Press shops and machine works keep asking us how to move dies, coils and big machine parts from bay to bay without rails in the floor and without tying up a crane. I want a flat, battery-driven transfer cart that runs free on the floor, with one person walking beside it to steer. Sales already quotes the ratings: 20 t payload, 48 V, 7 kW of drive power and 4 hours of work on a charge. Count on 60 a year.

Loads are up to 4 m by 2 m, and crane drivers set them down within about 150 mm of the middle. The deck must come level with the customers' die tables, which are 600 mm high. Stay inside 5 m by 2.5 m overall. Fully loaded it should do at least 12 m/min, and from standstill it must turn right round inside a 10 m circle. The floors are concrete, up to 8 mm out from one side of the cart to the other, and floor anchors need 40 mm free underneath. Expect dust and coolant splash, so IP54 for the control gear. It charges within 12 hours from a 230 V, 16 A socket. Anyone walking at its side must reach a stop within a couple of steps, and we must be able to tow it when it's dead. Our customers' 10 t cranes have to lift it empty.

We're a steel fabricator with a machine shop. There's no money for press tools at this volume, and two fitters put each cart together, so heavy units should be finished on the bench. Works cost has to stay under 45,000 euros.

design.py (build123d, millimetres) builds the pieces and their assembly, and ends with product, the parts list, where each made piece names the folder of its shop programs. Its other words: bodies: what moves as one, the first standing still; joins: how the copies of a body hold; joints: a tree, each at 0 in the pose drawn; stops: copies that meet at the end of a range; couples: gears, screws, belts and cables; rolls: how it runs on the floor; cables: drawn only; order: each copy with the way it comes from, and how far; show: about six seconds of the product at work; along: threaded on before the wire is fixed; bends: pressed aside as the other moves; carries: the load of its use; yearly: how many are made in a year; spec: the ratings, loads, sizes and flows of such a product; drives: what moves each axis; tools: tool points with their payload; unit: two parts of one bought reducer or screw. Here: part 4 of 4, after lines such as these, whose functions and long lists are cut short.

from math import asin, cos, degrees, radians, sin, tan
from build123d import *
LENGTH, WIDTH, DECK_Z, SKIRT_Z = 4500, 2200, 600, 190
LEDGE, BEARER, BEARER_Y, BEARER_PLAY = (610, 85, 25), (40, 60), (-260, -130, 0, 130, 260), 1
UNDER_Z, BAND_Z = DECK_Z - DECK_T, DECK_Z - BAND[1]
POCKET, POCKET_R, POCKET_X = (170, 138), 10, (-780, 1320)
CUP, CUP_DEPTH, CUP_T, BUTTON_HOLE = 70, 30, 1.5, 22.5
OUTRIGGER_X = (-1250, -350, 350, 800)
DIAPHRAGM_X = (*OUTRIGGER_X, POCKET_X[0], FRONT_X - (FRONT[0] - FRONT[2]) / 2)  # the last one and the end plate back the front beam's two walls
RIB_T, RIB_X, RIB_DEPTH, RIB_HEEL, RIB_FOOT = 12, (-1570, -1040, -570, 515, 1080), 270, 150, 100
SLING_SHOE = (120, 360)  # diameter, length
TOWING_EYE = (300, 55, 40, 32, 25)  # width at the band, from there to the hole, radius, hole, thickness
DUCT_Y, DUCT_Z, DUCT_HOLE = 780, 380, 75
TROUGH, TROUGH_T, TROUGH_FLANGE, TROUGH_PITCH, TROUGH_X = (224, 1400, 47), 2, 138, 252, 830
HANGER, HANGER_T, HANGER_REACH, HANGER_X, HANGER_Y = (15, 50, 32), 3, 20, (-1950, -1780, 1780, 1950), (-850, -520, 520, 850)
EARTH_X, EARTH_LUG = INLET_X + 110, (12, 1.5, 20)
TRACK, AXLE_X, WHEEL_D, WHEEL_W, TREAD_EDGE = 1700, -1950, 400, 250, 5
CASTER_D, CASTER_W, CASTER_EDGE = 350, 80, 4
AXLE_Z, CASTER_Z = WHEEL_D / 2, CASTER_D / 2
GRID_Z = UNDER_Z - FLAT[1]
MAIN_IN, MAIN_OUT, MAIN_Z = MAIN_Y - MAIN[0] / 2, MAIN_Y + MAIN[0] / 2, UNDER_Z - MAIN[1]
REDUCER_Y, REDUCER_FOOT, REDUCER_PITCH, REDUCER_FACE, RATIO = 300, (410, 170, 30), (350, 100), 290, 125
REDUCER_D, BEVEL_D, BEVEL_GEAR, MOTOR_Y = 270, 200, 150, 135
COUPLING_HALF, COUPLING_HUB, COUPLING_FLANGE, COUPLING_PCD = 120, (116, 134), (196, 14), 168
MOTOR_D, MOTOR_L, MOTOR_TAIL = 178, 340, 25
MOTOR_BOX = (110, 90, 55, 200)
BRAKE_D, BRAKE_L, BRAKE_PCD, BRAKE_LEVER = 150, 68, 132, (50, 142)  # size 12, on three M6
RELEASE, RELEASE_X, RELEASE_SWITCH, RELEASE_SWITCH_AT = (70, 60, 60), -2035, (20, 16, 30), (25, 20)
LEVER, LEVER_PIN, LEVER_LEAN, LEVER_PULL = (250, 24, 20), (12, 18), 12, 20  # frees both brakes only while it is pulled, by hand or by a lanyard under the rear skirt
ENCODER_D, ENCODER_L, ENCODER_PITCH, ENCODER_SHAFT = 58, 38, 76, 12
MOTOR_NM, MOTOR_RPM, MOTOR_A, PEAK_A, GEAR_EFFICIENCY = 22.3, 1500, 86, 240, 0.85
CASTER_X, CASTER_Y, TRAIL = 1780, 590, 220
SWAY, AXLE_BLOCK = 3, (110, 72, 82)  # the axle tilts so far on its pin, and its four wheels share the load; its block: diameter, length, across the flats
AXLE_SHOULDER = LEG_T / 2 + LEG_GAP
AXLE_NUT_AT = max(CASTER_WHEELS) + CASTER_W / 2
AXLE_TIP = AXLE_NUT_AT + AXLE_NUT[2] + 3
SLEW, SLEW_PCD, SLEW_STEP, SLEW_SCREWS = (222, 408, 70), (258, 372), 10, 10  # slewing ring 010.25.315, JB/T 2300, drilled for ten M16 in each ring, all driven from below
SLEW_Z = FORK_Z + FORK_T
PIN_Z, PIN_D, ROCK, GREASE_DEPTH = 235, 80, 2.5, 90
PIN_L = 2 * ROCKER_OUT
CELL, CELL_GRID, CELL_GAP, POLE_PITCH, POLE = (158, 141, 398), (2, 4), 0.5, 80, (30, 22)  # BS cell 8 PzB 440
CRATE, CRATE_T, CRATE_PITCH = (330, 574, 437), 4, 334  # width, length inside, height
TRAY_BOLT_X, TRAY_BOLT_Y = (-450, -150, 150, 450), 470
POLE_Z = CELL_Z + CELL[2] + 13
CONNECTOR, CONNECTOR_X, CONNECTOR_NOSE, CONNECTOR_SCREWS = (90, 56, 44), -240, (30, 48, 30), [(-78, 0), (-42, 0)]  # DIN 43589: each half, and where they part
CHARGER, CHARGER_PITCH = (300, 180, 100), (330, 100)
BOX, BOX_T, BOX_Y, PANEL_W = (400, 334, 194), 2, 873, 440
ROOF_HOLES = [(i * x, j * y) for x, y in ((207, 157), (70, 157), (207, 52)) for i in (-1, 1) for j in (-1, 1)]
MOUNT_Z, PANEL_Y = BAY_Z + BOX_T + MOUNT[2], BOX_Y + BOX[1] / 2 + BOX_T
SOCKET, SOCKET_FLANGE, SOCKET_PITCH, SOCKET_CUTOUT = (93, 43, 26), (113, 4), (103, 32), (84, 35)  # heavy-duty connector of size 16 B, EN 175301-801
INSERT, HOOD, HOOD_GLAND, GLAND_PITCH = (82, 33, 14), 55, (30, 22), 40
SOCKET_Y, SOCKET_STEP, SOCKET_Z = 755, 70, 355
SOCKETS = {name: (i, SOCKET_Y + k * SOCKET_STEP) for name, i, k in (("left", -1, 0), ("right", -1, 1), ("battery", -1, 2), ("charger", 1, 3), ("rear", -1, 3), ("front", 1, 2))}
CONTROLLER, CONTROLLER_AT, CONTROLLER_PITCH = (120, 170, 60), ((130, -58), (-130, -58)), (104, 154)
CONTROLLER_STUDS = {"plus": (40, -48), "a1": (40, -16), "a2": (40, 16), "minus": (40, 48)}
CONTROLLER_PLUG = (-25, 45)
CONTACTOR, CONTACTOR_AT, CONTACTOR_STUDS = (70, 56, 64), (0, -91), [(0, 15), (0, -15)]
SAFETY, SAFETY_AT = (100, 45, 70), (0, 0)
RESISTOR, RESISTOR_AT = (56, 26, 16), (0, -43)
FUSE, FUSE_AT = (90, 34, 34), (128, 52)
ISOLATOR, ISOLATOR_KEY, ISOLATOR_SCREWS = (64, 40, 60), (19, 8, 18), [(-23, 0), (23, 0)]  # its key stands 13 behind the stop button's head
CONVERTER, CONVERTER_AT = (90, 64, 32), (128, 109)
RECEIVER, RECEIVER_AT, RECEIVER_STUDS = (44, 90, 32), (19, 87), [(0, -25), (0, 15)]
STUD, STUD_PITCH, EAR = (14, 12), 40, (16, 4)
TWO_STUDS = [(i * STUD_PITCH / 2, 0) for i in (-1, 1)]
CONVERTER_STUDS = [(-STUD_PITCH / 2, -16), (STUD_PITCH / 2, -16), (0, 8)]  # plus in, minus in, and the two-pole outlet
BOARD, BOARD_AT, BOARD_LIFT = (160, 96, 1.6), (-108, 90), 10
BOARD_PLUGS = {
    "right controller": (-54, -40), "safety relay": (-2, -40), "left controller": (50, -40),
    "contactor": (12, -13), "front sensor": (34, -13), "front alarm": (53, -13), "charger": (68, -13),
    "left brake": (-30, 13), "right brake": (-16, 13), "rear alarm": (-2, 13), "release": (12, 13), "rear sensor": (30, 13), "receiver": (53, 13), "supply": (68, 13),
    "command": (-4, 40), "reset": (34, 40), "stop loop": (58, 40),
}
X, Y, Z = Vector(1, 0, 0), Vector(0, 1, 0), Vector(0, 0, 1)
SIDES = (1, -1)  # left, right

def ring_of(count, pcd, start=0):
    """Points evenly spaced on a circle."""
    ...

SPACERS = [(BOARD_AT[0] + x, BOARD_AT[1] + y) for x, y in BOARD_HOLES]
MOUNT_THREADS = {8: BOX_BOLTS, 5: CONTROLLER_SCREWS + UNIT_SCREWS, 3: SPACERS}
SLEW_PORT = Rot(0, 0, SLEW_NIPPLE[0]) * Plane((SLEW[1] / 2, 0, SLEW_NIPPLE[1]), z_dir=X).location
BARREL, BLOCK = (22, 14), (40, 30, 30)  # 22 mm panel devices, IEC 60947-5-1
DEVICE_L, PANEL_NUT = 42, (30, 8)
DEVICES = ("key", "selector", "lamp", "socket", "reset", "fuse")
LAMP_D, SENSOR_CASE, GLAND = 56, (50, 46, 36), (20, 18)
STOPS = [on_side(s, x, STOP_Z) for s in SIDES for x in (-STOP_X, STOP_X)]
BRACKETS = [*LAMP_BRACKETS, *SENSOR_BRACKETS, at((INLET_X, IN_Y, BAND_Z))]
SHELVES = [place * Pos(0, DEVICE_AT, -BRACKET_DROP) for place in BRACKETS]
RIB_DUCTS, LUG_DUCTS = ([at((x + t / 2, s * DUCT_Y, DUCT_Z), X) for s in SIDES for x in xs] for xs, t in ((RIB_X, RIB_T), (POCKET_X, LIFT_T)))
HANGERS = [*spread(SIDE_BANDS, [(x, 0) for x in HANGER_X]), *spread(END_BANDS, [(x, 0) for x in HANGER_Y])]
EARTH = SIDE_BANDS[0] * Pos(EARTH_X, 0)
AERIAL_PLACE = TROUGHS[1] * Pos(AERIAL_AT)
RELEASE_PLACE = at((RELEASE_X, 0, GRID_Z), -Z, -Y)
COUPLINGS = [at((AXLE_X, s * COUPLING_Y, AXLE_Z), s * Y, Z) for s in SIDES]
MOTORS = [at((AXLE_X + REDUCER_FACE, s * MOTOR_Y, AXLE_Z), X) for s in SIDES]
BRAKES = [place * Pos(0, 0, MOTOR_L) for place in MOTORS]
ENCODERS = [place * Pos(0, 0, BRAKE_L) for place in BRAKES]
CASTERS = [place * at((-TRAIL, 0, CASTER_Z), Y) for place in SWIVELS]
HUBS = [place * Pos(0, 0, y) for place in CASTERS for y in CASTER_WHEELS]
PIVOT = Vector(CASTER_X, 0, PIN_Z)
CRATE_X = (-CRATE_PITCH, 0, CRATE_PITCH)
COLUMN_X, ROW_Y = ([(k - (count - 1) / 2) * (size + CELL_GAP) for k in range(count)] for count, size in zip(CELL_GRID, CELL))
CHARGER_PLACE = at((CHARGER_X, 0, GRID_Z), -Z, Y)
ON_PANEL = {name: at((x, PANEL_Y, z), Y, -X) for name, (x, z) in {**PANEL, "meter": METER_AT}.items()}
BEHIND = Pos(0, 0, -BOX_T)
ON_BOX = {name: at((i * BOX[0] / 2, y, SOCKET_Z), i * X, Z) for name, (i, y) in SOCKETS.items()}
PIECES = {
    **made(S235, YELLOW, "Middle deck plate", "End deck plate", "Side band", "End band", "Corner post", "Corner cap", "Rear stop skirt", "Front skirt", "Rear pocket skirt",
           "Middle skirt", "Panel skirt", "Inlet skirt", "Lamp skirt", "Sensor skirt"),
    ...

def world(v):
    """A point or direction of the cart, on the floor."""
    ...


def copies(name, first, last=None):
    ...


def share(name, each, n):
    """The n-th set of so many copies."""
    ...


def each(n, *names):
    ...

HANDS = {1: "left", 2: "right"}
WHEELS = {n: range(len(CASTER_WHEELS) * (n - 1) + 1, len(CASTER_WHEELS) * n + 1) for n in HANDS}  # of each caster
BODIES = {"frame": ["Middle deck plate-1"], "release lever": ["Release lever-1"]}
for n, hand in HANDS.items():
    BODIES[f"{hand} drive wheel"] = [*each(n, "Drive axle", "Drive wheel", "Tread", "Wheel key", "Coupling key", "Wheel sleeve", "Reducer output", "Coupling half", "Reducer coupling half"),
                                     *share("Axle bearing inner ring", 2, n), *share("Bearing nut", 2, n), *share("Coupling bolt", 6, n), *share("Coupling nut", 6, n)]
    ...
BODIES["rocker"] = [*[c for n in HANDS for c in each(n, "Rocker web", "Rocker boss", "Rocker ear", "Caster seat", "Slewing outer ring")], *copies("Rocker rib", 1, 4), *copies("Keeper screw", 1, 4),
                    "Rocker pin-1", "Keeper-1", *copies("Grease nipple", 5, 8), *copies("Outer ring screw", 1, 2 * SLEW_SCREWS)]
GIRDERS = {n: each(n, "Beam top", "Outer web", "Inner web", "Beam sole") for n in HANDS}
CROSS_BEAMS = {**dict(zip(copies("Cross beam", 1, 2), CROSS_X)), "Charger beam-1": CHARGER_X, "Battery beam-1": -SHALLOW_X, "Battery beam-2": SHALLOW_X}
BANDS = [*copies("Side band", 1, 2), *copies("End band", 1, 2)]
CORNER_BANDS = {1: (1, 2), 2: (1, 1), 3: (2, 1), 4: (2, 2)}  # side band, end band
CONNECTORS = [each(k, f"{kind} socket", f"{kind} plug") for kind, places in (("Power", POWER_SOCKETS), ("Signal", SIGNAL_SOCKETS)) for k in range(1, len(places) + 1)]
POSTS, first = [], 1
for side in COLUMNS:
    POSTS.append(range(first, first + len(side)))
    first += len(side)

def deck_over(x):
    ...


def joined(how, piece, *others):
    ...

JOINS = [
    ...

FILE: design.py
    *[j for beam, x in CROSS_BEAMS.items() for j in joined("weld", beam, deck_over(x), *copies("Inner web", 1, 2))],
    *joined("weld", "Stringer-1", "End deck plate-1", *copies("Cross beam", 1, 2)),
    *joined("weld", "Rear stringer-1", "End deck plate-1", "Axle beam-1", "Cross beam-1"),
    *[j for k, (side, end) in CORNER_BANDS.items() for j in joined("weld", f"Corner post-{k}", f"Side band-{side}", f"End band-{end}", f"Corner cap-{k}")],
    *[[f"Skirt post-{k}", band, "weld"] for band, posts in zip(BANDS, POSTS) for k in posts],
    *joined("weld", "Control bay-1", "Side band-1", "Outer web-1", "Lower rail-1"),
    *joined("weld", "Battery tray-1", *copies("Tray end", 1, 2)),
    *joined("weld", "Control box-1", "Box back-1", "Control panel-1", "Box rim-1"),
    *joined("weld", "Box rim-1", "Box back-1", "Control panel-1"),
    *joined("press", "Control box-1", *copies("Clinch nut", 1, 4 * len(SOCKETS)), *copies("Clinch stud", 1, 2)),
    *[[plug, socket, "snap"] for socket, plug in CONNECTORS],
    *joined("press", "Battery plug-1", "Battery connector-1"),  # a push fit on sprung contacts, which are not drawn
    *[[f"Stop cup-{k}", f"Stop flange-{k}", "weld"] for k in range(1, 5)],
    *joined("rests", "Tray liner-1", "Battery tray-1"),
    *[j for k in range(1, 4) for j in (*joined("rests", f"Crate-{k}", "Tray liner-1"), *joined("weld", f"Crate-{k}", *share("Crate side", 2, k)))],
    *[[c, f"Crate-{k}", "rests"] for k in range(1, 4) for c in share("Cell", 8, k)],
    *[j for c in copies("Hatch bearer", 1, len(BEARER_Y)) for j in (*joined("rests", c, *copies("Hatch ledge", 1, 2)), *joined("rests", "Hatch-1", c))],
    *[j for k, seat in enumerate([*copies("Bearing seat", 1, 4), *copies("Reducer seat", 1, 2)], 1) for j in joined("press", seat, *share("Dowel", 2, k))],
    *[j for k, foot in enumerate([*copies("Bearing housing", 1, 4), "Left reducer case-1", "Right reducer case-1"], 1) for j in joined("press", foot, *share("Dowel", 2, k))],
    *[j for k in range(1, len(HUBS) + 1) for j in (*joined("press", f"Caster wheel-{k}", *share("Wheel bearing outer ring", 2, k)), *joined("overmould", f"Caster tread-{k}", f"Caster wheel-{k}"))],
    *[[f"Rib grommet-{k}", f"Rib-{k}", "snap"] for k in range(1, len(RIB_DUCTS) + 1)],
    *[[f"Lug grommet-{k}", f"Lifting lug-{k}", "snap"] for k in range(1, len(LUG_DUCTS) + 1)],
    *[j for k in range(1, 5) for j in (*joined("press", f"Bearing housing-{k}", f"Housing seal-{k}"), *joined("press", f"Axle bearing inner ring-{k}", f"Drive axle-{(k + 1) // 2}"))],
]
for n in HANDS:
    JOINS += [
        *joined("weld", f"Beam top-{n}", "Middle deck plate-1", *copies("End deck plate", 1, 2)),
        *[j for web in each(n, "Outer web", "Inner web") for j in joined("weld", web, f"Beam top-{n}", f"Beam sole-{n}", *share("Diaphragm", len(DIAPHRAGM_X), n))],
        *joined("weld", f"Beam top-{n}", *share("Diaphragm", len(DIAPHRAGM_X), n)),
        *joined("weld", f"End plate-{n}", *GIRDERS[n], *share("Gusset", 2, n)),
        *joined("weld", f"End plate-{n + 2}", *GIRDERS[n], f"Buffer seat-{n}", *share("Buffer cheek", 2, n), f"Lifting lug-{2 * n}"),
        *joined("weld", "Front beam-1", *each(n, "Beam top", "Inner web", "Beam sole"), f"End plate-{n + 2}"),
        *joined("weld", f"Buffer seat-{n}", *share("Buffer cheek", 2, n)),
        *joined("weld", f"End deck plate-{n}", *copies("Side band", 1, 2), f"End band-{n}"),
        *joined("weld", f"Deck bar-{n}", f"Side band-{n}"),
        *joined("weld", f"Side band-{n}", *share("Sling shoe", len(POCKET_X), n)),
        *joined("weld", f"Hatch ledge-{n}", "Middle deck plate-1", f"Battery beam-{n}"),
        *[j for name, xs in (("Outrigger", OUTRIGGER_X), ("Rib", RIB_X), ("Lifting lug", POCKET_X)) for c, x in zip(share(name, len(xs), n), xs)
          for j in joined("weld", c, f"Outer web-{n}", f"Side band-{n}", deck_over(x))],
        *joined("weld", f"Lower rail-{n}", *[f"Skirt post-{k}" for k in POSTS[n - 1][1:]], *share("Rib", len(RIB_X), n)),
        *joined("weld", f"Rocker web-{n}", f"Rocker boss-{n}", *copies("Rocker rib", 1, 4), *copies("Caster seat", 1, 2)),
        *joined("weld", f"Caster seat-{n}", *share("Rocker rib", 2, n)),
        *joined("weld", f"Rocker ear-{n}", "Rocker web-1"),
        *joined("weld", f"Fork plate-{n}", f"Fork leg-{n}", *share("Fork bridge", 2, n)),
        *joined("weld", f"Fork leg-{n}", *share("Fork bridge", 2, n)),
        *joined("press", f"Caster axle-{n}", *share("Sway bush", 2, n)),
        *joined("press", f"Rocker lug-{n}", f"Rocker bush-{n}"),
        *joined("press", f"Seal cover-{n}", f"Cover seal-{n}"),
        *joined("press", f"Drive axle-{n}", f"Drive wheel-{n}", f"Coupling half-{n}"),
        *joined("press", f"Reducer output-{n}", f"Reducer coupling half-{n}"),  # keyed; the interference of bought shafts and seals is not drawn
        *joined("press", f"Encoder disc-{n}", f"Motor rotor-{n}"),  # the encoder's own clamping ring holds it
        *joined("press", f"Brake disc-{n}", f"Motor rotor-{n}"),  # its keyed hub is pressed on, and the disc slides on the hub's splines
        *joined("overmould", f"Tread-{n}", f"Drive wheel-{n}"),
    ]


def hinge(name, on, moves, origin, axis, **more):
    return {"name": name, "type": "hinge", "on": on, "moves": moves, "at": world(origin), "axis": world(axis), **more}


JOINTS = [
    hinge("rocker", "frame", "rocker", PIVOT, X, range=[-ROCK, ROCK]),  # it follows an uneven floor, against the buffers
    hinge("brake release", "frame", "release lever", (RELEASE_X, 0, GRID_Z - LEVER_PIN[1]), Y, range=[0, LEVER_PULL], holds_by="hand"),
]
for (n, hand), s in zip(HANDS.items(), SIDES):
    JOINTS += [
        hinge(f"{hand} drive", "frame", f"{hand} drive wheel", (AXLE_X, s * TRACK / 2, AXLE_Z), Y),
        hinge(f"{hand} motor", "frame", f"{hand} rotor", (AXLE_X + REDUCER_FACE + MOTOR_L / 2, s * MOTOR_Y, AXLE_Z), X),
        hinge(f"{hand} swivel", "rocker", f"{hand} fork", (CASTER_X, s * CASTER_Y, SLEW_Z + SLEW[2] / 2), Z),
        hinge(f"{hand} sway", f"{hand} fork", f"{hand} caster axle", CASTERS[n - 1].position, X, range=[-SWAY, SWAY]),
        *[hinge(f"caster {k}", f"{hand} caster axle", f"caster wheel {k}", HUBS[k - 1].position, Y) for k in WHEELS[n]],
    ]


# ---------------------------------------------------------------- order of assembly

def put(names, way=None, travel=0):
    step = {"put": [names] if isinstance(names, str) else list(names)}
    return {**step, "from": world(way), "travel": travel} if way else step


def group(name, *steps):
    return {"group": name, "steps": list(steps)}


def poured(name):
    return {"put": [name], "in_place": "poured"}


def frame_steps():
    """Main beams and front beam are welded aside, where every seam is reached. The frame is then welded upside down on its deck, so every piece comes from -z."""
    girders = [group(f"main beam {n}", put(top), put(share("Diaphragm", len(DIAPHRAGM_X), n), -Z, 30), put([outer, inner], -Z, 260), put(sole, -Z, 30),
                     put(f"End plate-{n}", -X, 30), put(f"End plate-{n + 2}", X, 30)) for n, (top, outer, inner, sole) in GIRDERS.items()]
    girders.append(group("main beams", put("Front beam-1"), put("Front diaphragm-1", Y, MAIN_IN), put("Front diaphragm-2", -Y, MAIN_IN), put("@main beam 1", Y, 30), put("@main beam 2", -Y, 30)))
    down = [
        ["Axle beam-1"], ["@main beams"], CROSS_BEAMS, each(1, "Nose beam", "Back beam", "Rear stringer", "Stringer"),
        [*copies("Outrigger", 1, 2 * len(OUTRIGGER_X)), *copies("Hatch ledge", 1, 2), *copies("Deck bar", 1, 2)], copies("Side band", 1, 2), copies("Rib", 1, 2 * len(RIB_X)), copies("Lifting lug", 1, 4),
        copies("End band", 1, 2), [*copies("Sling shoe", 1, 4), "Towing eye-1"], copies("Corner cap", 1, 4), copies("Corner post", 1, 4), [*copies("Gusset", 1, 4), *copies("Nose gusset", 1, 2), *copies("Buffer seat", 1, 2)],
        [*copies("Bearing seat", 1, 4), *copies("Reducer seat", 1, 2), *copies("Buffer cheek", 1, 4)], [*copies("Rocker lug", 1, 2), *copies("Rocker stop", 1, 4)], ["Control bay-1"],
        *[[f"Skirt post-{k}" for posts in POSTS for k in posts[turn::3]] for turn in range(3)], copies("Lower rail", 1, 2),
        [*copies("Housing shim", 1, 4), *copies("Reducer shim", 1, 2)], each(1, "Release base", "Release lever"), copies("Lever screw", 1, 2),
    ]
    return [*girders, put("Middle deck plate-1"), put(copies("End deck plate", 1, 2), -Z, 30), *[put(names, -Z, 450) for names in down]]


def drive_steps(n, s):
    """The end cover goes on last, so that the press for the coupling bears on the axle's end and not on a bearing.

    The unit is aligned in the play of its screws and bolted down; only then are the dowel holes drilled and reamed, through foot and seat.
    The dowels hang, so they are set with medium retaining compound.
    """
    out, outer, inner = s * Y, 2 * n - 1, 2 * n
    steps = [group(f"wheel {n}", put(f"Drive wheel-{n}"), poured(f"Tread-{n}")), group(f"cover {n}", put(f"Seal cover-{n}"), put(f"Cover seal-{n}", -out, 30))]
    steps += [group(f"housing {k}", put(f"Bearing housing-{k}"), put(f"Housing seal-{k}", way, 80)) for k, way in ((outer, out), (inner, -out))]
    steps.append(group(
        f"gear motor {n}", put([f"{HANDS[n].title()} reducer case-1", *each(n, "Reducer output", "Reducer input")]), put(f"Reducer coupling half-{n}", out, 130),
        put(each(n, "Motor stator", "Motor rotor"), X, 80), put(share("Motor screw", 4, n), X, 50), put(each(n, "Brake magnet", "Brake disc"), X, 120), put(share("Brake screw", 3, n), X, 100),
        put(each(n, "Encoder body", "Encoder disc"), X, 50), put(share("Encoder screw", 2, n), X, 50)))
    unit = [put(f"Drive axle-{n}"), put(f"Wheel key-{n}", Z, 30), put(f"@wheel {n}", out, 340), put(f"Wheel sleeve-{n}", out, 100)]
    for k, way in ((outer, out), (inner, -out)):
        unit += [put(f"@housing {k}", way, 230), put(each(k, "Axle bearing inner ring", "Axle bearing outer ring"), way, 210), put(f"Bearing nut-{k}", way, 180)]
    unit += [put(f"@cover {n}", -out, 180), put(share("Cover screw", 4, inner), -out, 150), put(f"Coupling key-{n}", Z, 30), put(f"Coupling half-{n}", -out, 130),
             put(f"End cover-{n}", out, 40), put(share("Cover screw", 4, outer), out, 60), put(share("Grease nipple", 2, n), -X, 20), put(f"@gear motor {n}", -out, 60)]
    for bolt, nut, (x, y) in zip(share("Coupling bolt", 6, n), share("Coupling nut", 6, n), ring_of(6, COUPLING_PCD, 30)):
        aside = ((COUPLINGS[n - 1] * Pos(x, y)).position - COUPLINGS[n - 1].position) * 3
        unit += [{"put": [bolt], "path": [world(out * 52), world(aside)]}, {"put": [nut], "path": [world(out * -22), world(aside)]}]
    return [*steps, group(f"drive unit {n}", *unit), put(f"@drive unit {n}", -Z, 450), put([*share("Seat screw", 4, n), *share("Seat screw", 4, n + 2)], -Z, 400),
            put([*share("Dowel", 4, n), *share("Dowel", 2, n + 4)], -Z, 400)]


def caster_steps(n):
    hubs = [group(f"hub {k}", put(f"Caster wheel-{k}"), poured(f"Caster tread-{k}"), put(each(2 * k - 1, "Wheel bearing outer ring", "Wheel bearing inner ring"), Y, 40), put(f"Caster spacer-{k}", -Y, 70),
                  put(each(2 * k, "Wheel bearing outer ring", "Wheel bearing inner ring"), -Y, 40)) for k in WHEELS[n]]
    axle = group(f"axle {n}", put(f"Caster axle-{n}"), put(f"Sway bush-{2 * n - 1}", -X, 45), put(f"Sway bush-{2 * n}", X, 45))
    return [*hubs, axle, group(
        f"caster {n}", put(f"Fork plate-{n}"), put(f"Fork leg-{n}", -Z, 50), put(share("Fork bridge", 2, n), -Z, 100), put(f"@axle {n}", Y, 260),
        put(f"Sway pin-{n}", -X, 160), put(f"Sway washer-{n}", -Z, 120), put(f"Sway screw-{n}", X, 40), put(f"Grease nipple-{n + 8}", -X, 20),
        put(each(n, "Slewing inner ring", "Slewing outer ring"), Z, 30), put(share("Inner ring screw", SLEW_SCREWS, n), -Z, 90), put(f"Grease nipple-{n + 6}", Plane(SLEW_PORT).z_dir, 20))]


def wheel_steps(n):
    """Each wheel is lifted beside the end of the axle, and slid on."""
    steps = []
    for side, way, (near, far) in zip((2 * n - 1, 2 * n), (Y, -Y), (WHEELS[n][:2], WHEELS[n][2:])):
        for name, start in ((f"@hub {near}", AXLE_SHOULDER), (f"Wheel washer-{side}", AXLE_SHOULDER + CASTER_W), (f"@hub {far}", AXLE_NUT_AT - CASTER_W), (f"Axle nut-{side}", AXLE_NUT_AT)):
            steps.append({"put": [name], "path": [world(way * (AXLE_TIP + 2 - start)), world(Z * -CASTER_D)]})
    return steps


def rocker_steps():
    """Two clamps draw the rocker against its buffers while the pin goes in."""
    rocker = group(
        "rocker beam", put("Rocker web-1"), put("Rocker boss-1", X, 70), put(copies("Rocker ear", 1, 2), -X, 70), put(copies("Caster seat", 1, 2), X, 50), put(copies("Rocker rib", 1, 4), -Z, 150),
        put("Rocker web-2", X, 50), {"put": ["Rocker boss-2"], "path": [world(X * -70), world(Z * -250)]}, put("@caster 1", -Z, 420), put("@caster 2", -Z, 420),
        {"put": copies("Outer ring screw", 1, 2 * SLEW_SCREWS), "path": [world(Z * -140), world(X * 15), world(Z * -300)]}, *wheel_steps(1), *wheel_steps(2))
    return [*caster_steps(1), *caster_steps(2), rocker, put("Rocker bush-1", -X, 60), put("Rocker bush-2", X, 60), put(copies("Buffer", 1, 2), -Z, 300), put("@rocker beam", -Z, 560), put("Rocker pin-1", -X, PIN_L),
            put("Keeper-1", -Z, 100), put([*copies("Keeper screw", 1, 4), "Grease nipple-5"], -X, 50), put("Grease nipple-6", X, 15)]


def electrics_steps():
    switchgear = group(
        "switchgear", put("Mounting plate-1"),
        put([*copies("Motor controller", 1, 2), *each(1, "Contactor", "Safety relay", "Precharge resistor", "Charge fuse", "Converter", "Radio receiver"), *copies("Board spacer", 1, len(SPACERS))], Z, 90),
        put(copies("Unit screw", 1, len(MOUNT_THREADS[5])), Z, 90), put("Relay board-1", Z, 90), put(copies("Board screw", 1, len(SPACERS)), Z, 90))
    walls = [(k, socket, plug, i * X) for k, ((socket, plug), (i, _)) in enumerate(zip(CONNECTORS, SOCKETS.values()), 1)]
    box = group(
        "control box", put("Control box-1"), *[put(share("Clinch nut", 4, k), -out, 20) for k, _, _, out in walls], put(copies("Clinch stud", 1, 2), -Z, 30),
        put("Box back-1", -Y, 20), put("Control panel-1", Y, 20), put("Box rim-1", Z, 20), put("@switchgear", Z, 220), put(copies("Plate nut", 1, 2), Z, 200),
        put(["Stop button-5", *each(1, "Key switch", "Mode selector", "Ready lamp", "Pendant socket", "Reset button", "Control fuse", "Voltmeter")], Y, 50),
        *[{"put": [name], "path": [world(Y * -45), world(Z * 140)]} for name in ("Contact block-5", *copies("Panel nut", 1, len(DEVICES)), "Meter ring-1", "Isolator-1")], put(copies("Panel screw", 1, 2), Y, 20),
        *[step for k, socket, _, out in walls for step in (put(socket, out, 30), put(share("Socket screw", 4, k), out, 40))],
        put("Roof gasket-1", Z, 20), put("Box roof-1", Z, 20), put(copies("Roof screw", 1, len(ROOF_HOLES)), Z, 20))
    steps = [put([*copies("Rib grommet", 1, len(RIB_DUCTS)), *copies("Lug grommet", 1, len(LUG_DUCTS))], X, 35), switchgear, box, put("@control box", Y, 400), put(copies("Box screw", 1, 4), -Z, 60),
             *[{"put": [plug], "path": [world(out * 30), world(Z * -250)]} for _, _, plug, out in walls], put("Charger-1", -Z, 250), put(copies("Charger screw", 1, 4), -Z, 250),
             put("Main fuse-1", Y, 60), put(copies("Fuse screw", 1, 2), Y, 60), put("Battery connector-1", -Y, 60), put(copies("Connector screw", 1, 2), -Y, 60),
             group("front trough", put("Cable trough-2"), put("Aerial-1", -Z, 30), put("Aerial nut-1", Z, 60)), put("Cable trough-1", -Z, 300), put("@front trough", -Z, 300), put(copies("Trough screw", 1, 8), -Z, 300)]
    for k, place in enumerate(HANGERS, 1):
        steps += [{"put": [name], "path": [world(Z * -30), world(Plane(place).y_dir * 80)]} for name in each(k, "Cable hanger", "Hanger screw")]
    steps += [{"put": [name], "path": [world(Z * -30), world(X * 100), world(Y * 80)]} for name in each(1, "Earth lug", "Earth screw")]
    hung = zip([*copies("Lamp bracket", 1, 2), *copies("Sensor bracket", 1, 3)], [*copies("Alarm lamp", 1, 2), *copies("Obstacle sensor", 1, 2), "Charging inlet-1"], BRACKETS)
    for k, (bracket, device, place) in enumerate(hung, 1):
        out = Plane(place).y_dir
        steps += [group(f"window {k}", put(bracket), put(device, out, 80), put(share("Shelf screw", 2, k), -Z, 30)), put(f"@window {k}", out, 90), put(share("Bracket screw", 2, k), -Z, 200)]
    return steps

def battery_steps():
    """The crates are lowered through the hatch, and the first two are slid to the ends of the tray."""
    steps = [group("tray", put("Battery tray-1"), put(copies("Tray end", 1, 2), Z, 250), put("Tray liner-1", Z, 250)), put("@tray", -Z, 300), put(copies("Tray screw", 1, 2 * len(TRAY_BOLT_X)), -Z, 260)]
    for k in (1, 3, 2):
        cells, x = share("Cell", 8, k), CRATE_X[k - 1]
        steps += [group(f"crate {k}", put(f"Crate-{k}"), put(share("Crate side", 2, k), Z, 400), put([cells[i] for i in (0, 2, 5, 7)], Z, 450), put([cells[i] for i in (1, 3, 4, 6)], Z, 450)),
                  {"put": [f"@crate {k}"], "path": [world(X * -x), world(Z * DECK_Z)]} if x else put(f"@crate {k}", Z, DECK_Z)]
    plug = {"put": ["Battery plug-1"], "path": [world(X * 35), world(Z * 60), world(Y * -120), world(Z * 120)]}
    return [*steps, plug, put(copies("Hatch bearer", 1, len(BEARER_Y)), Z, 80)]


def skirt_steps():
    steps = []
    for k, (sheet, out) in enumerate((("Rear stop skirt-1", Y), ("Front skirt-1", Y), ("Rear stop skirt-2", -Y), ("Front skirt-2", -Y)), 1):
        steps += [group(f"stop {k}", put(f"Stop flange-{k}"), put(f"Stop cup-{k}", -out, 20), put(f"Stop button-{k}", out, 50), put(f"Contact block-{k}", -out, 20)),
                  group(f"skirt {k}", put(sheet), put(f"@stop {k}", out, 80), put(share("Flange screw", 4, k), out, 20), put(share("Flange nut", 4, k), -out, 20)),
                  put(f"@skirt {k}", out, 90)]
    plain = (["Panel skirt-1", "Inlet skirt-1"], ["Rear pocket skirt-1", "Middle skirt-1"], each(1, "Lamp skirt", "Sensor skirt"), each(2, "Lamp skirt", "Sensor skirt"))
    for sheets, posts, out in zip(plain, POSTS, (Y, -Y, -X, X)):
        steps += [put(sheets, out, 30), put(copies("Skirt screw", 2 * posts[0] - 1, 2 * posts[-1]), out, 30)]
    return [*steps, put("Hatch-1", Z, 30)]


# ---------------------------------------------------------------- cables

def cable(d, colour, *path):
    """A cable on the frame through these corners, each rounded to a little over three diameters."""
    points = [Vector(p) for p in path]
    ways = [(b - a).normalized() for a, b in zip(points, points[1:])]
    through = [(points[0], ways[0])]
    for corner, before, after in zip(points[1:], ways, ways[1:]):
        reach = 3.1 * d * tan(radians(before.get_angle(after)) / 2)
        through += [(corner - before * reach, before), (corner + after * reach, after)] if reach > 1 else [(corner, after)]
    through.append((points[-1], ways[-1]))
    return {"d": d, "finish": f"{colour} rubber", "through": [["frame", world(p), world(way)] for p, way in through]}


def hop(d, colour, start, end, z, *via):
    """Up from one terminal, across at height z, and down on to another."""
    return cable(d, colour, start, (start.X, start.Y, z), *[(x, y, z) for x, y in via], (end.X, end.Y, z), end)


def rise(start, z):
    return start, (start.X, start.Y, z)


def duct(lane, *xs, s=1):
    """Points of one lane (dy, dz) through the holes in the ribs."""
    return [(x, s * DUCT_Y + lane[0], DUCT_Z + lane[1]) for x in xs]


def terminal(size, centre, dx, dy=0):
    return Vector(centre[0] + dx, BOX_Y + centre[1] + dy, MOUNT_Z + size[2] + STUD[1])


def behind_panel(name, dx=0, depth=DEVICE_L - BOX_T):
    return (ON_PANEL[name] * BEHIND * Pos(-dx, 0, -depth)).position


def to_panel(d, colour, start, end, *via):
    return cable(d, colour, *rise(start, end.Z), *[(x, y, end.Z) for x, y in via], end)


PLUG = {name: Vector(BOARD_AT[0] + x, BOX_Y + BOARD_AT[1] + y, MOUNT_Z + BOARD_LIFT + BOARD[2]) for name, (x, y) in BOARD_PLUGS.items()}
STUDS = {hand: {name: terminal(CONTROLLER, centre, *p) for name, p in {**CONTROLLER_STUDS, "plug": CONTROLLER_PLUG}.items()} for hand, centre in zip(HANDS.values(), CONTROLLER_AT)}
CONTACTOR_STUD, RECEIVER_STUD, SAFETY_STUD, RESISTOR_STUD, FUSE_STUD = ([terminal(size, centre, *p) for p in studs] for size, centre, studs in (
    (CONTACTOR, CONTACTOR_AT, CONTACTOR_STUDS), (RECEIVER, RECEIVER_AT, RECEIVER_STUDS), (SAFETY, SAFETY_AT, TWO_STUDS), (RESISTOR, RESISTOR_AT, TWO_STUDS), (FUSE, FUSE_AT, TWO_STUDS)))
ISOLATOR_OUT, ISOLATOR_IN = (behind_panel("isolator", -x, ISOLATOR[2] + STUD[1]) for x, _ in TWO_STUDS)
CONVERTER_PLUS, CONVERTER_MINUS, CONVERTER_OUT = (terminal(CONVERTER, CONVERTER_AT, *p) for p in CONVERTER_STUDS)
RING_Z, RING_X, RING_Y, TROUGH_Z = BAND_Z - 25, LENGTH / 2 - 45, WIDTH / 2 - 35, MAIN_Z - TROUGH[2] + TROUGH_T
HEAVY, SAG = 13, 45  # a lead of 50 mm2 is 13 thick, and hangs in a bow behind its plug

# Each cable that leaves the box: its connector, the upper or lower gland, its place (dy, dz) in that gland, and its lane (dy, dz) in the duct
WAYS = {
    "left a2": ("left", 1, (0, 0), (-14, -4)), "left a1": ("left", -1, (0, 0), (-14, -18)), "right a2": ("right", 1, (0, 0), (0, -8)), "right a1": ("right", -1, (0, 0), (0, -22)),
    "battery plus": ("battery", 1, (0, 0), (14, -4)), "battery minus": ("battery", -1, (0, 0), (14, -18)),
    "left encoder": ("rear", 1, (-4, 4), (-21, 12)), "right encoder": ("rear", 1, (-4, -4), (-13, 12)), "rear sensor": ("rear", 1, (4, 4), (-8, 22)), "rear stop": ("rear", 1, (4, -4), (8, 22)),
    "release": ("rear", -1, (-4, 4), (0, 12)), "left brake": ("rear", -1, (-4, -4), (11, 12)), "rear alarm": ("rear", -1, (4, 4), (0, 22)), "right brake": ("rear", -1, (4, -4), (19, 12)),
    "charger plus": ("charger", 1, (0, 0), (14, -4)), "charger minus": ("charger", -1, (0, 0), (14, -18)),
    "front sensor": ("front", 1, (-4, 4), (-8, 22)), "front alarm": ("front", 1, (4, 4), (0, 22)), "front stop": ("front", 1, (4, -4), (8, 22)),
    "inhibit": ("front", -1, (-4, 4), (-14, 0)), "aerial": ("front", -1, (4, 4), (0, 4)),
}
LANE = {name: way[3] for name, way in WAYS.items()}


def on_connector(name, reach):
    """The point of a cable that lies so far out from the wall of the box."""
    connector, up, (dy, dz), _ = WAYS[name]
    return (ON_BOX[connector] * Pos(up * GLAND_PITCH / 2, 0, reach)).position + (0, dy, dz)


def pole(name):
    return on_connector(name, -INSERT[2])


def from_plug(name, sag=0):
    """From the gland of a plug to the first rib."""
    gland, straight = (on_connector(name, SOCKET[2] + HOOD + HOOD_GLAND[1] + more) for more in (0, 25))
    rib = Vector(duct(LANE[name], RIB_X[3] - 35 if gland.X > 0 else RIB_X[2] + 35)[0])
    return [gland, straight, *([(straight + rib) / 2 - Z * sag] if sag else []), rib]


def to_socket(d, colour, start, name, *via, over=0):
    """Inside the box: up from a terminal, over the heavy leads, and level into the back of a socket."""
    end = pole(name)
    return cable(d, colour, *rise(start, end.Z + over), *[(x, y, end.Z + over) for x, y in via], on_connector(name, -INSERT[2] - 3.2 * d), end)


def lug(stud, way):
    """Where a lead that lies level meets a stud, from that side."""
    return stud + way * STUD[0] / 2 - Z * 3


def in_trough(d, x, *ys):
    """Points of a cable that lies on the floor of a trough."""
    return [(x, y, TROUGH_Z + d / 2 + 0.5) for y in ys]


def battery_cables():
    """Links put the front and the rear half in series, each from the connector on the left to the main fuse on the right. The links between the crates lie under the hatch."""
    near, inner, outer = COLUMN_X[1], CRATE_PITCH + COLUMN_X[0], CRATE_PITCH + COLUMN_X[1]
    half = [(x, ROW_Y[row]) for x, rows in ((near, (3, 2)), (inner, (2, 3)), (outer, (3, 2, 1, 0)), (inner, (0, 1)), (near, (1, 0))) for row in rows]
    links, plug_y, fuse_y = [], MAIN_IN - CONNECTOR[2] / 2, FUSE[2] + STUD[1] / 2 - MAIN_IN
    pole_y = ROW_Y[-1] + (POLE_PITCH + POLE[0]) / 2
    slack = {1: [(-110, plug_y, POLE_Z + 14), (-40, plug_y, POLE_Z + 70), (near, plug_y, POLE_Z + 30), (near, pole_y, POLE_Z)],  # both leads give way as the plug is pulled
             -1: [(40, plug_y, POLE_Z - 14), (40, pole_y + 25, POLE_Z), (POLE[0] / 2 - near, pole_y - POLE[0] / 2, POLE_Z)]}
    for i, colour, name, turn in ((1, "red", "battery plus", -755), (-1, "black", "battery minus", -740)):
        side, z, lane = -1, POLE_Z + i * CONNECTOR[1] / 4, LANE[name]
        for (x0, y0), (x1, y1) in zip(half, half[1:]):
            entry = -side if x0 == x1 else side
            start, end = Vector(i * x0, y0 + side * POLE_PITCH / 2, POLE_Z), Vector(i * x1, y1 + entry * POLE_PITCH / 2, POLE_Z)
            cap, side = (end - start).normalized() * POLE[0] / 2, -entry
            links.append(cable(HEAVY, "black", start + cap, end - cap))
        links += [cable(HEAVY, "red", (i * near, -pole_y, POLE_Z), (i * near, fuse_y, POLE_Z), (i * (STUD_PITCH + STUD[0]) / 2, fuse_y, POLE_Z)),
                  cable(HEAVY, colour, (CONNECTOR_X + CONNECTOR[0], plug_y, z), *slack[i]),
                  cable(HEAVY, colour, (CONNECTOR_X - CONNECTOR[0], plug_y, z), (-540, plug_y, z), (-660, 290 - 8 * i, 370), (turn, 290 - 8 * i, 370), *in_trough(HEAVY, turn, 290 - 8 * i, DUCT_Y + lane[0]),
                        *duct(lane, turn), *from_plug(name, SAG)[::-1])]
    return links


def to_drive(d, name, turn, end):
    """A thin cable from the box through the rear trough to a unit between the main beams."""
    lane, over = LANE[name], MAIN_Z + 13
    return cable(d, "grey", *from_plug(name), *duct(lane, turn), *in_trough(d, turn, DUCT_Y + lane[0], end.Y), (turn, end.Y, over), (-1030, end.Y, over), (-1150, end.Y, end.Z), end)


def drive_cables():
    """Armature leads, brake lead, encoder lead and release cable of each motor, and the lead of the release lever's switch."""
    switch = (RELEASE_PLACE * Pos(RELEASE_SWITCH_AT[0], -RELEASE[1] / 2 - RELEASE_SWITCH[1], RELEASE_SWITCH_AT[1])).position
    cables = [to_drive(5, "release", -932, switch)]
    for k, (hand, s, motor, brake, encoder) in enumerate(zip(HANDS.values(), SIDES, MOTORS, BRAKES, ENCODERS)):
        for j, name in enumerate((f"{hand} a1", f"{hand} a2")):
            lane, turn = LANE[name], -838 - 14 * (2 * k + j)
            gland = (motor * Pos(20 - 40 * j, (MOTOR_D + MOTOR_BOX[2]) / 2, MOTOR_BOX[3] + MOTOR_BOX[0] / 2 + 16)).position
            cables.append(cable(HEAVY, "orange", *from_plug(name, SAG), *duct(lane, turn), *in_trough(HEAVY, turn, DUCT_Y + lane[0], gland.Y + 70), (turn, gland.Y, gland.Z), gland))
        cables += [to_drive(6, f"{hand} brake", -896 - 18 * k, (brake * Pos(40, 30, BRAKE_L)).position), to_drive(6, f"{hand} encoder", -905 - 18 * k, (encoder * Pos(22, 0, ENCODER_L)).position)]
        grip, arm = Vector(RELEASE_X + RELEASE[1] / 2, s * 8, GRID_Z - 48), (brake * Pos(0, BRAKE_LEVER[1] - 5, BRAKE_LEVER[0] - 5)).position
        cables.append(cable(7, "black", grip, (-1600, grip.Y, grip.Z), (-1450, arm.Y, 370), (-1340, arm.Y, arm.Z), arm))
    return cables


def to_rear(lane, s=1, lift=0):
    """From the last rib out to the band, and along it past the wheel."""
    return [*duct(lane, RIB_X[0] - 50, s=s), (RIB_X[0] - 150, s * RING_Y, RING_Z + lift)]


def to_front(lane, s=1, lift=0):
    """From the lifting lug aslant to the first hanger on the band, well behind and beyond the shackle's pocket."""
    return [*duct(lane, POCKET_X[1] + 50, s=s), (HANGER_X[2] - 45, s * RING_Y, RING_Z + lift)]


def signal_cables():
    """Alarms, sensors and the two-channel loop through the four corner stop buttons."""
    cables = []
    for name, shelf, lift, half in (("rear alarm", SHELVES[0], 5.5, LAMP_D / 2), ("rear sensor", SHELVES[2], 11, SENSOR_CASE[0] / 2),
                                    ("front alarm", SHELVES[1], 11, LAMP_D / 2), ("front sensor", SHELVES[3], 5.5, SENSOR_CASE[0] / 2)):
        end = shelf.position + (0, half, 8)
        cables.append(cable(5, "grey", *from_plug(name), *(to_front if end.X > 0 else to_rear)(LANE[name], 1, lift),
                            (end.X, RING_Y, RING_Z + lift), (end.X, end.Y + 50, RING_Z + lift), (end.X, end.Y + 50, end.Z), end))
    lane = LANE["rear stop"]

    def at_stop(k, dx):
        top = (STOPS[k] * Pos(0, BLOCK[1] / 2, -CUP_DEPTH - 12)).position + (dx, 0, 0)
        return [(top.X, top.Y, RING_Z), top]

    def round_end(i, s):
        return [(i * RING_X, s * RING_Y, RING_Z), (i * RING_X, -s * RING_Y, RING_Z)]

    return [
        *cables,
        cable(5, "yellow", *from_plug("rear stop"), *to_rear(lane), *at_stop(0, 10)),
        cable(5, "yellow", *at_stop(0, -10)[::-1], *round_end(-1, 1), *at_stop(2, -10)),
        cable(5, "yellow", *at_stop(2, 10)[::-1], *to_rear(lane, -1)[::-1], *to_front(lane, -1), *at_stop(3, -10)),
        cable(5, "yellow", *at_stop(3, 10)[::-1], *round_end(1, -1), *at_stop(1, 10)),
        cable(5, "yellow", *at_stop(1, -10)[::-1], *to_front(lane)[::-1], *from_plug("front stop")[::-1]),
    ]


def power_wiring():
    """The heavy leads inside the box."""
    left, right = STUDS.values()
    plus, minus, charge, back = (pole(name) for name in ("battery plus", "battery minus", "charger plus", "charger minus"))
    high, low = plus.Z, minus.Z
    return [
        cable(HEAVY, "red", plus, (ISOLATOR_IN.X, plus.Y, high), ISOLATOR_IN),
        cable(HEAVY, "red", *rise(CONTACTOR_STUD[0], ISOLATOR_OUT.Z), ISOLATOR_OUT - Y * 50, ISOLATOR_OUT),
        *[cable(HEAVY, "red", lug(CONTACTOR_STUD[1], way), lug(unit["plus"], -way)) for unit, way in ((left, X), (right, -X))],
        cable(HEAVY, "black", minus, minus + X * 50, lug(right["minus"], Vector(-0.8, 0.6))),
        hop(HEAVY, "black", right["minus"], left["minus"], 360, (90, 875)),
        cable(HEAVY, "orange", *rise(right["a2"], high), pole("right a2")),
        cable(HEAVY, "orange", lug(right["a1"], -X), pole("right a1") + X * 30, pole("right a1")),
        cable(HEAVY, "orange", *rise(left["a2"], high), (100, SOCKET_Y, high), pole("left a2")),
        cable(HEAVY, "orange", lug(left["a1"], -X), (110, left["a1"].Y, low), (60, SOCKET_Y, low), pole("left a1")),
        cable(8, "red", *rise(FUSE_STUD[0], high), charge - X * 35, charge),
        cable(8, "red", *rise(FUSE_STUD[1], 415), (ISOLATOR_IN.X, FUSE_STUD[1].Y + 20, 415), ISOLATOR_IN + (0, 4, STUD[0] / 2)),
        cable(8, "black", back, back - (30, 0, 12), lug(left["minus"], Y)),
    ]


def socket_wiring():
    """The thin leads from the two signal sockets."""
    left, right = (STUDS[hand]["plug"] for hand in HANDS.values())
    stop = behind_panel("stop", -BLOCK[0] / 2, 22)
    return [
        *[to_socket(5, "grey", PLUG[name], name) for name in ("left brake", "right brake", "rear alarm", "rear sensor")],
        to_socket(5, "grey", PLUG["release"], "release", (-120, 955)),
        to_socket(5, "grey", right, "right encoder", (right.X, 930), over=15), to_socket(5, "grey", left, "left encoder", (60, 945), (-130, 945), over=22),
        *[to_socket(5, "grey", PLUG[name], name, (60, pole(name).Y), over=15) for name in ("front sensor", "front alarm")],
        to_socket(5, "grey", PLUG["charger"], "inhibit"), to_socket(3, "black", RECEIVER_STUD[0], "aerial"),
        to_socket(5, "yellow", PLUG["stop loop"] - X * 4, "front stop", (-42, 935), (80, 935)),
        cable(4, "yellow", *rise(PLUG["stop loop"] + X * 4, 300), (40, stop.Y, 300), (40, stop.Y, stop.Z), stop + X * BLOCK[0]),
        cable(5, "yellow", stop, stop - X * 20, (-50, 985, pole("rear stop").Z), pole("rear stop") + X * 30, pole("rear stop")),
    ]


def control_wiring():
    """The thin leads between the board, the switchgear and the panel."""
    selector, (fuse_in, fuse_out), (key_in, key_out) = ([behind_panel(name, dx) for dx in dxs] for name, dxs in (("selector", (-7, 0, 7)), ("fuse", (-6, 6)), ("key", (-6, 6))))
    socket, coil = behind_panel("socket"), Vector(-CONTACTOR[0] / 2, BOX_Y + CONTACTOR_AT[1], 295)
    return [
        cable(3, "red", ISOLATOR_OUT + (STUD[0] / 2, 4, 0), (fuse_in.X, ISOLATOR_OUT.Y + 4, fuse_in.Z), fuse_in),
        cable(3, "red", fuse_out, fuse_out - Y * 12, key_in - Y * 12, key_in),
        to_panel(3, "red", RESISTOR_STUD[1], fuse_out, (fuse_out.X, 860)), hop(3, "red", RESISTOR_STUD[0], CONTACTOR_STUD[1], 348, (-20, 785)),
        to_panel(3, "red", CONVERTER_PLUS, key_out, (key_out.X, 980)), hop(3, "black", CONVERTER_MINUS, STUDS["left"]["minus"], 350),
        *[cable(3, colour, *rise(stud, z), (end.X, 988, z), (end.X, 988, end.Z), end)
          for colour, stud, z, end in (("red", CONVERTER_PLUS, 304, behind_panel("meter", 8, 38)), ("black", CONVERTER_MINUS, 308, behind_panel("meter", -8, 38)))],
        hop(5, "grey", CONVERTER_OUT, PLUG["supply"], 314),
        *[hop(4, "yellow", PLUG["safety relay"] + (x / 2, 0, 0), stud, 345) for (x, _), stud in zip(TWO_STUDS, SAFETY_STUD)],
        cable(4, "grey", *rise(PLUG["contactor"], coil.Z), (-60, 905, coil.Z), (-60, coil.Y, coil.Z), coil),
        *[hop(4, "grey", PLUG[f"{hand} controller"], STUDS[hand]["plug"] - (12, 0, 0), 350) for hand in HANDS.values()],
        cable(4, "grey", *rise(PLUG["command"], 295), (selector[0].X, 965, 295), (selector[0].X, 965, selector[0].Z), selector[0]),
        to_panel(4, "grey", RECEIVER_STUD[1], selector[1], (selector[1].X, 960)),
        cable(4, "grey", socket, (socket.X, 984, socket.Z), (selector[2].X, 984, socket.Z), selector[2]),
        hop(5, "grey", PLUG["receiver"], RECEIVER_STUD[0], 322),
        *[cable(4, "grey", *rise(PLUG["reset"] + (dx, 0, 0), z), (end.X, 975, z), (end.X, 975, end.Z), end) for dx, z, end in ((-4, 300, behind_panel("reset", 5)), (4, 295, behind_panel("lamp", -5)))],
    ]


def charging_cables():
    """Mains lead and earth wire from the inlet; the charger's two leads and its drive-inhibit pair; beside them, the aerial's lead."""
    inlet, charger = SHELVES[4].position + (SENSOR_CASE[0] / 2 + GLAND[1], 0, SENSOR_CASE[2] / 2), CHARGER_PLACE.position + (0, CHARGER[0] / 2, -50)
    case, lug, neck = SHELVES[4].position + (0, 0, SENSOR_CASE[2]), EARTH.position + (-EARTH_LUG[2], 0, -3), AERIAL_PLACE.position + (0, 0, 16)
    drop = charger.Y + 110
    cables = [cable(9, "black", inlet, (710, inlet.Y, inlet.Z), *in_trough(9, 760, 740, drop), (760, drop, charger.Z), charger + (-40, 0, 0)),
              cable(3.5, "green", *rise(case, 400), (672, lug.Y, 420), (672, lug.Y, lug.Z - 2), lug),
              cable(3, "black", *rise(neck, neck.Z + 14), (neck.X, DUCT_Y, neck.Z + 14), *duct(LANE["aerial"], neck.X), *from_plug("aerial")[::-1])]
    for d, dx, colour, name in ((8, 0, "black", "charger minus"), (8, 20, "red", "charger plus"), (5, 40, "grey", "inhibit")):
        turn, lane = charger.X + dx, LANE[name]
        cables.append(cable(d, colour, charger + (dx, 0, 0), (turn, drop, charger.Z), *in_trough(d, turn, drop, DUCT_Y + lane[0]), *duct(lane, turn), *from_plug(name)[::-1]))
    return cables


# ---------------------------------------------------------------- the product

PAYLOAD_KG = 20000
WHEEL_NM = round(MOTOR_NM * RATIO * GEAR_EFFICIENCY)

product = {
    "name": "Trackless transfer cart, 20 t",
    "yearly": 60,
    "pieces": PIECES,
    "bodies": BODIES,
    "joins": JOINS,
    "joints": JOINTS,
    "bends": [each(n, "Buffer", "Rocker ear") for n in HANDS],
    "stops": [*[{"joint": "rocker", "at": s * ROCK, "between": ["Rocker web-1", f"Rocker stop-{n}"]} for n, s in zip(HANDS, SIDES)],
              *[{"joint": f"{hand} sway", "at": s * SWAY, "between": each(n, "Caster axle", "Fork leg")} for n, hand in HANDS.items() for s in SIDES],
              *[{"joint": "brake release", "at": end, "between": ["Release lever-1", "Release base-1"]} for end in (0, LEVER_PULL)]],
    "couples": [{"follows": f"{hand} motor", "drive": f"{hand} drive", "ratio": RATIO, "between": each(n, "Reducer input", "Reducer output"), "unit": True} for n, hand in HANDS.items()],
    "drives": [{"joint": f"{hand} drive", "by": each(n, "Motor stator", "Motor rotor"), "rated": WHEEL_NM, "peak": round(WHEEL_NM * PEAK_A / MOTOR_A), "speed": MOTOR_RPM * 6 / RATIO, "brake": True} for n, hand in HANDS.items()],
    "rolls": {"along": world(X), "wheels": [*[[f"{hand} drive", f"Tread-{n}"] for n, hand in HANDS.items()], *[[f"caster {k}", f"Caster tread-{k}"] for n in HANDS for k in WHEELS[n]]]},
    "tools": [{"on": "Middle deck plate-1", "at": [0, 0, DECK_Z], "payload_kg": PAYLOAD_KG}],
    "carries": [{"on": ["Middle deck plate-1", *copies("End deck plate", 1, 2)], "newtons": round(PAYLOAD_KG * 9.81)}],
    # 48 V, 172 A rated and 260 A peak, not tied to the frame: 24 cells with the 250 A main fuse at their middle, connector, isolator and contactor; then each controller and its motor, 86 A rated.
    #   A controller draws 130 A at most, and steps it up to 240 A at low speed. All these leads are 50 mm2. The precharge resistor bridges the contactor, from the control fuse.
    # 24 V, 4.7 A of 8: 6 A control fuse, key switch and converter, to the relay board and its 7.5 A fuse. From the board, on a cable of several cores each:
    #   the controllers' logic, two sensors and the radio receiver; the safety relay, through the charger's inhibit contact, the release lever's switch and the ready contact of each controller, which closes once it is precharged;
    #   two stop channels, each through all five buttons and the stop of the pendant or the radio; the reset button, in series with the contactor's mirror contact.
    #   One output of the safety relay feeds the contactor's coil, 0.5 A, the ready lamp, the enables and the commands; the other feeds two brakes, 1.7 A each, and each has a 100 V transistor in its return.
    #   A travel command passes the obstacle sensor of the leading end and asks the controllers to run. Once both motors hold, they turn on both transistors and, through a diode, two alarms of 0.13 A.
    #   Each coil is quenched by its own diode and 15 ohm, at 26 V. Each controller watches its brake's return, and opens its ready contact if that stays on.
    #   Pendant socket and receiver reach the board through the mode selector, with forward, reverse and a set speed of +-10 V for each wheel.
    # Each encoder is fed by its controller and reports to it. The voltmeter reads the converter's input.
    # Every cable leaves the box by a coded plug: battery, left motor, right motor and charger on two poles each, and the rear and the front signals on 28 and 12 poles, with the aerial's coaxial contact.
    # 230 V, 15 A: inlet to charger, with the earth core, and an earth wire to its own screw in the frame. The charger gives 48 V, 55 A on 16 mm2 through the 80 A charge fuse.
    "cables": [*battery_cables(), *drive_cables(), *signal_cables(), *power_wiring(), *socket_wiring(), *control_wiring(), *charging_cables()],
    "order": [*frame_steps(), *drive_steps(1, 1), *drive_steps(2, -1), *rocker_steps(), *electrics_steps(), *battery_steps(), *skirt_steps()],
    "show": [
        {"move": {"roll": 1800}, "seconds": 2.2},
        {"move": {"roll": 1200, "left swivel": 180, "right swivel": -180}, "seconds": 1.2},
        {"move": {"roll": -600}, "seconds": 2},
        {"move": {"roll": 0, "left swivel": 360, "right swivel": -360}, "seconds": 1.2},
    ],
    "spec": {"size": [WIDTH + SLING_SHOE[0], LENGTH + TOWING_EYE[1] + TOWING_EYE[2], DECK_Z], "grams": 7_900_000, "volts": 48, "watts": 7000, "run_hours": 4},
}
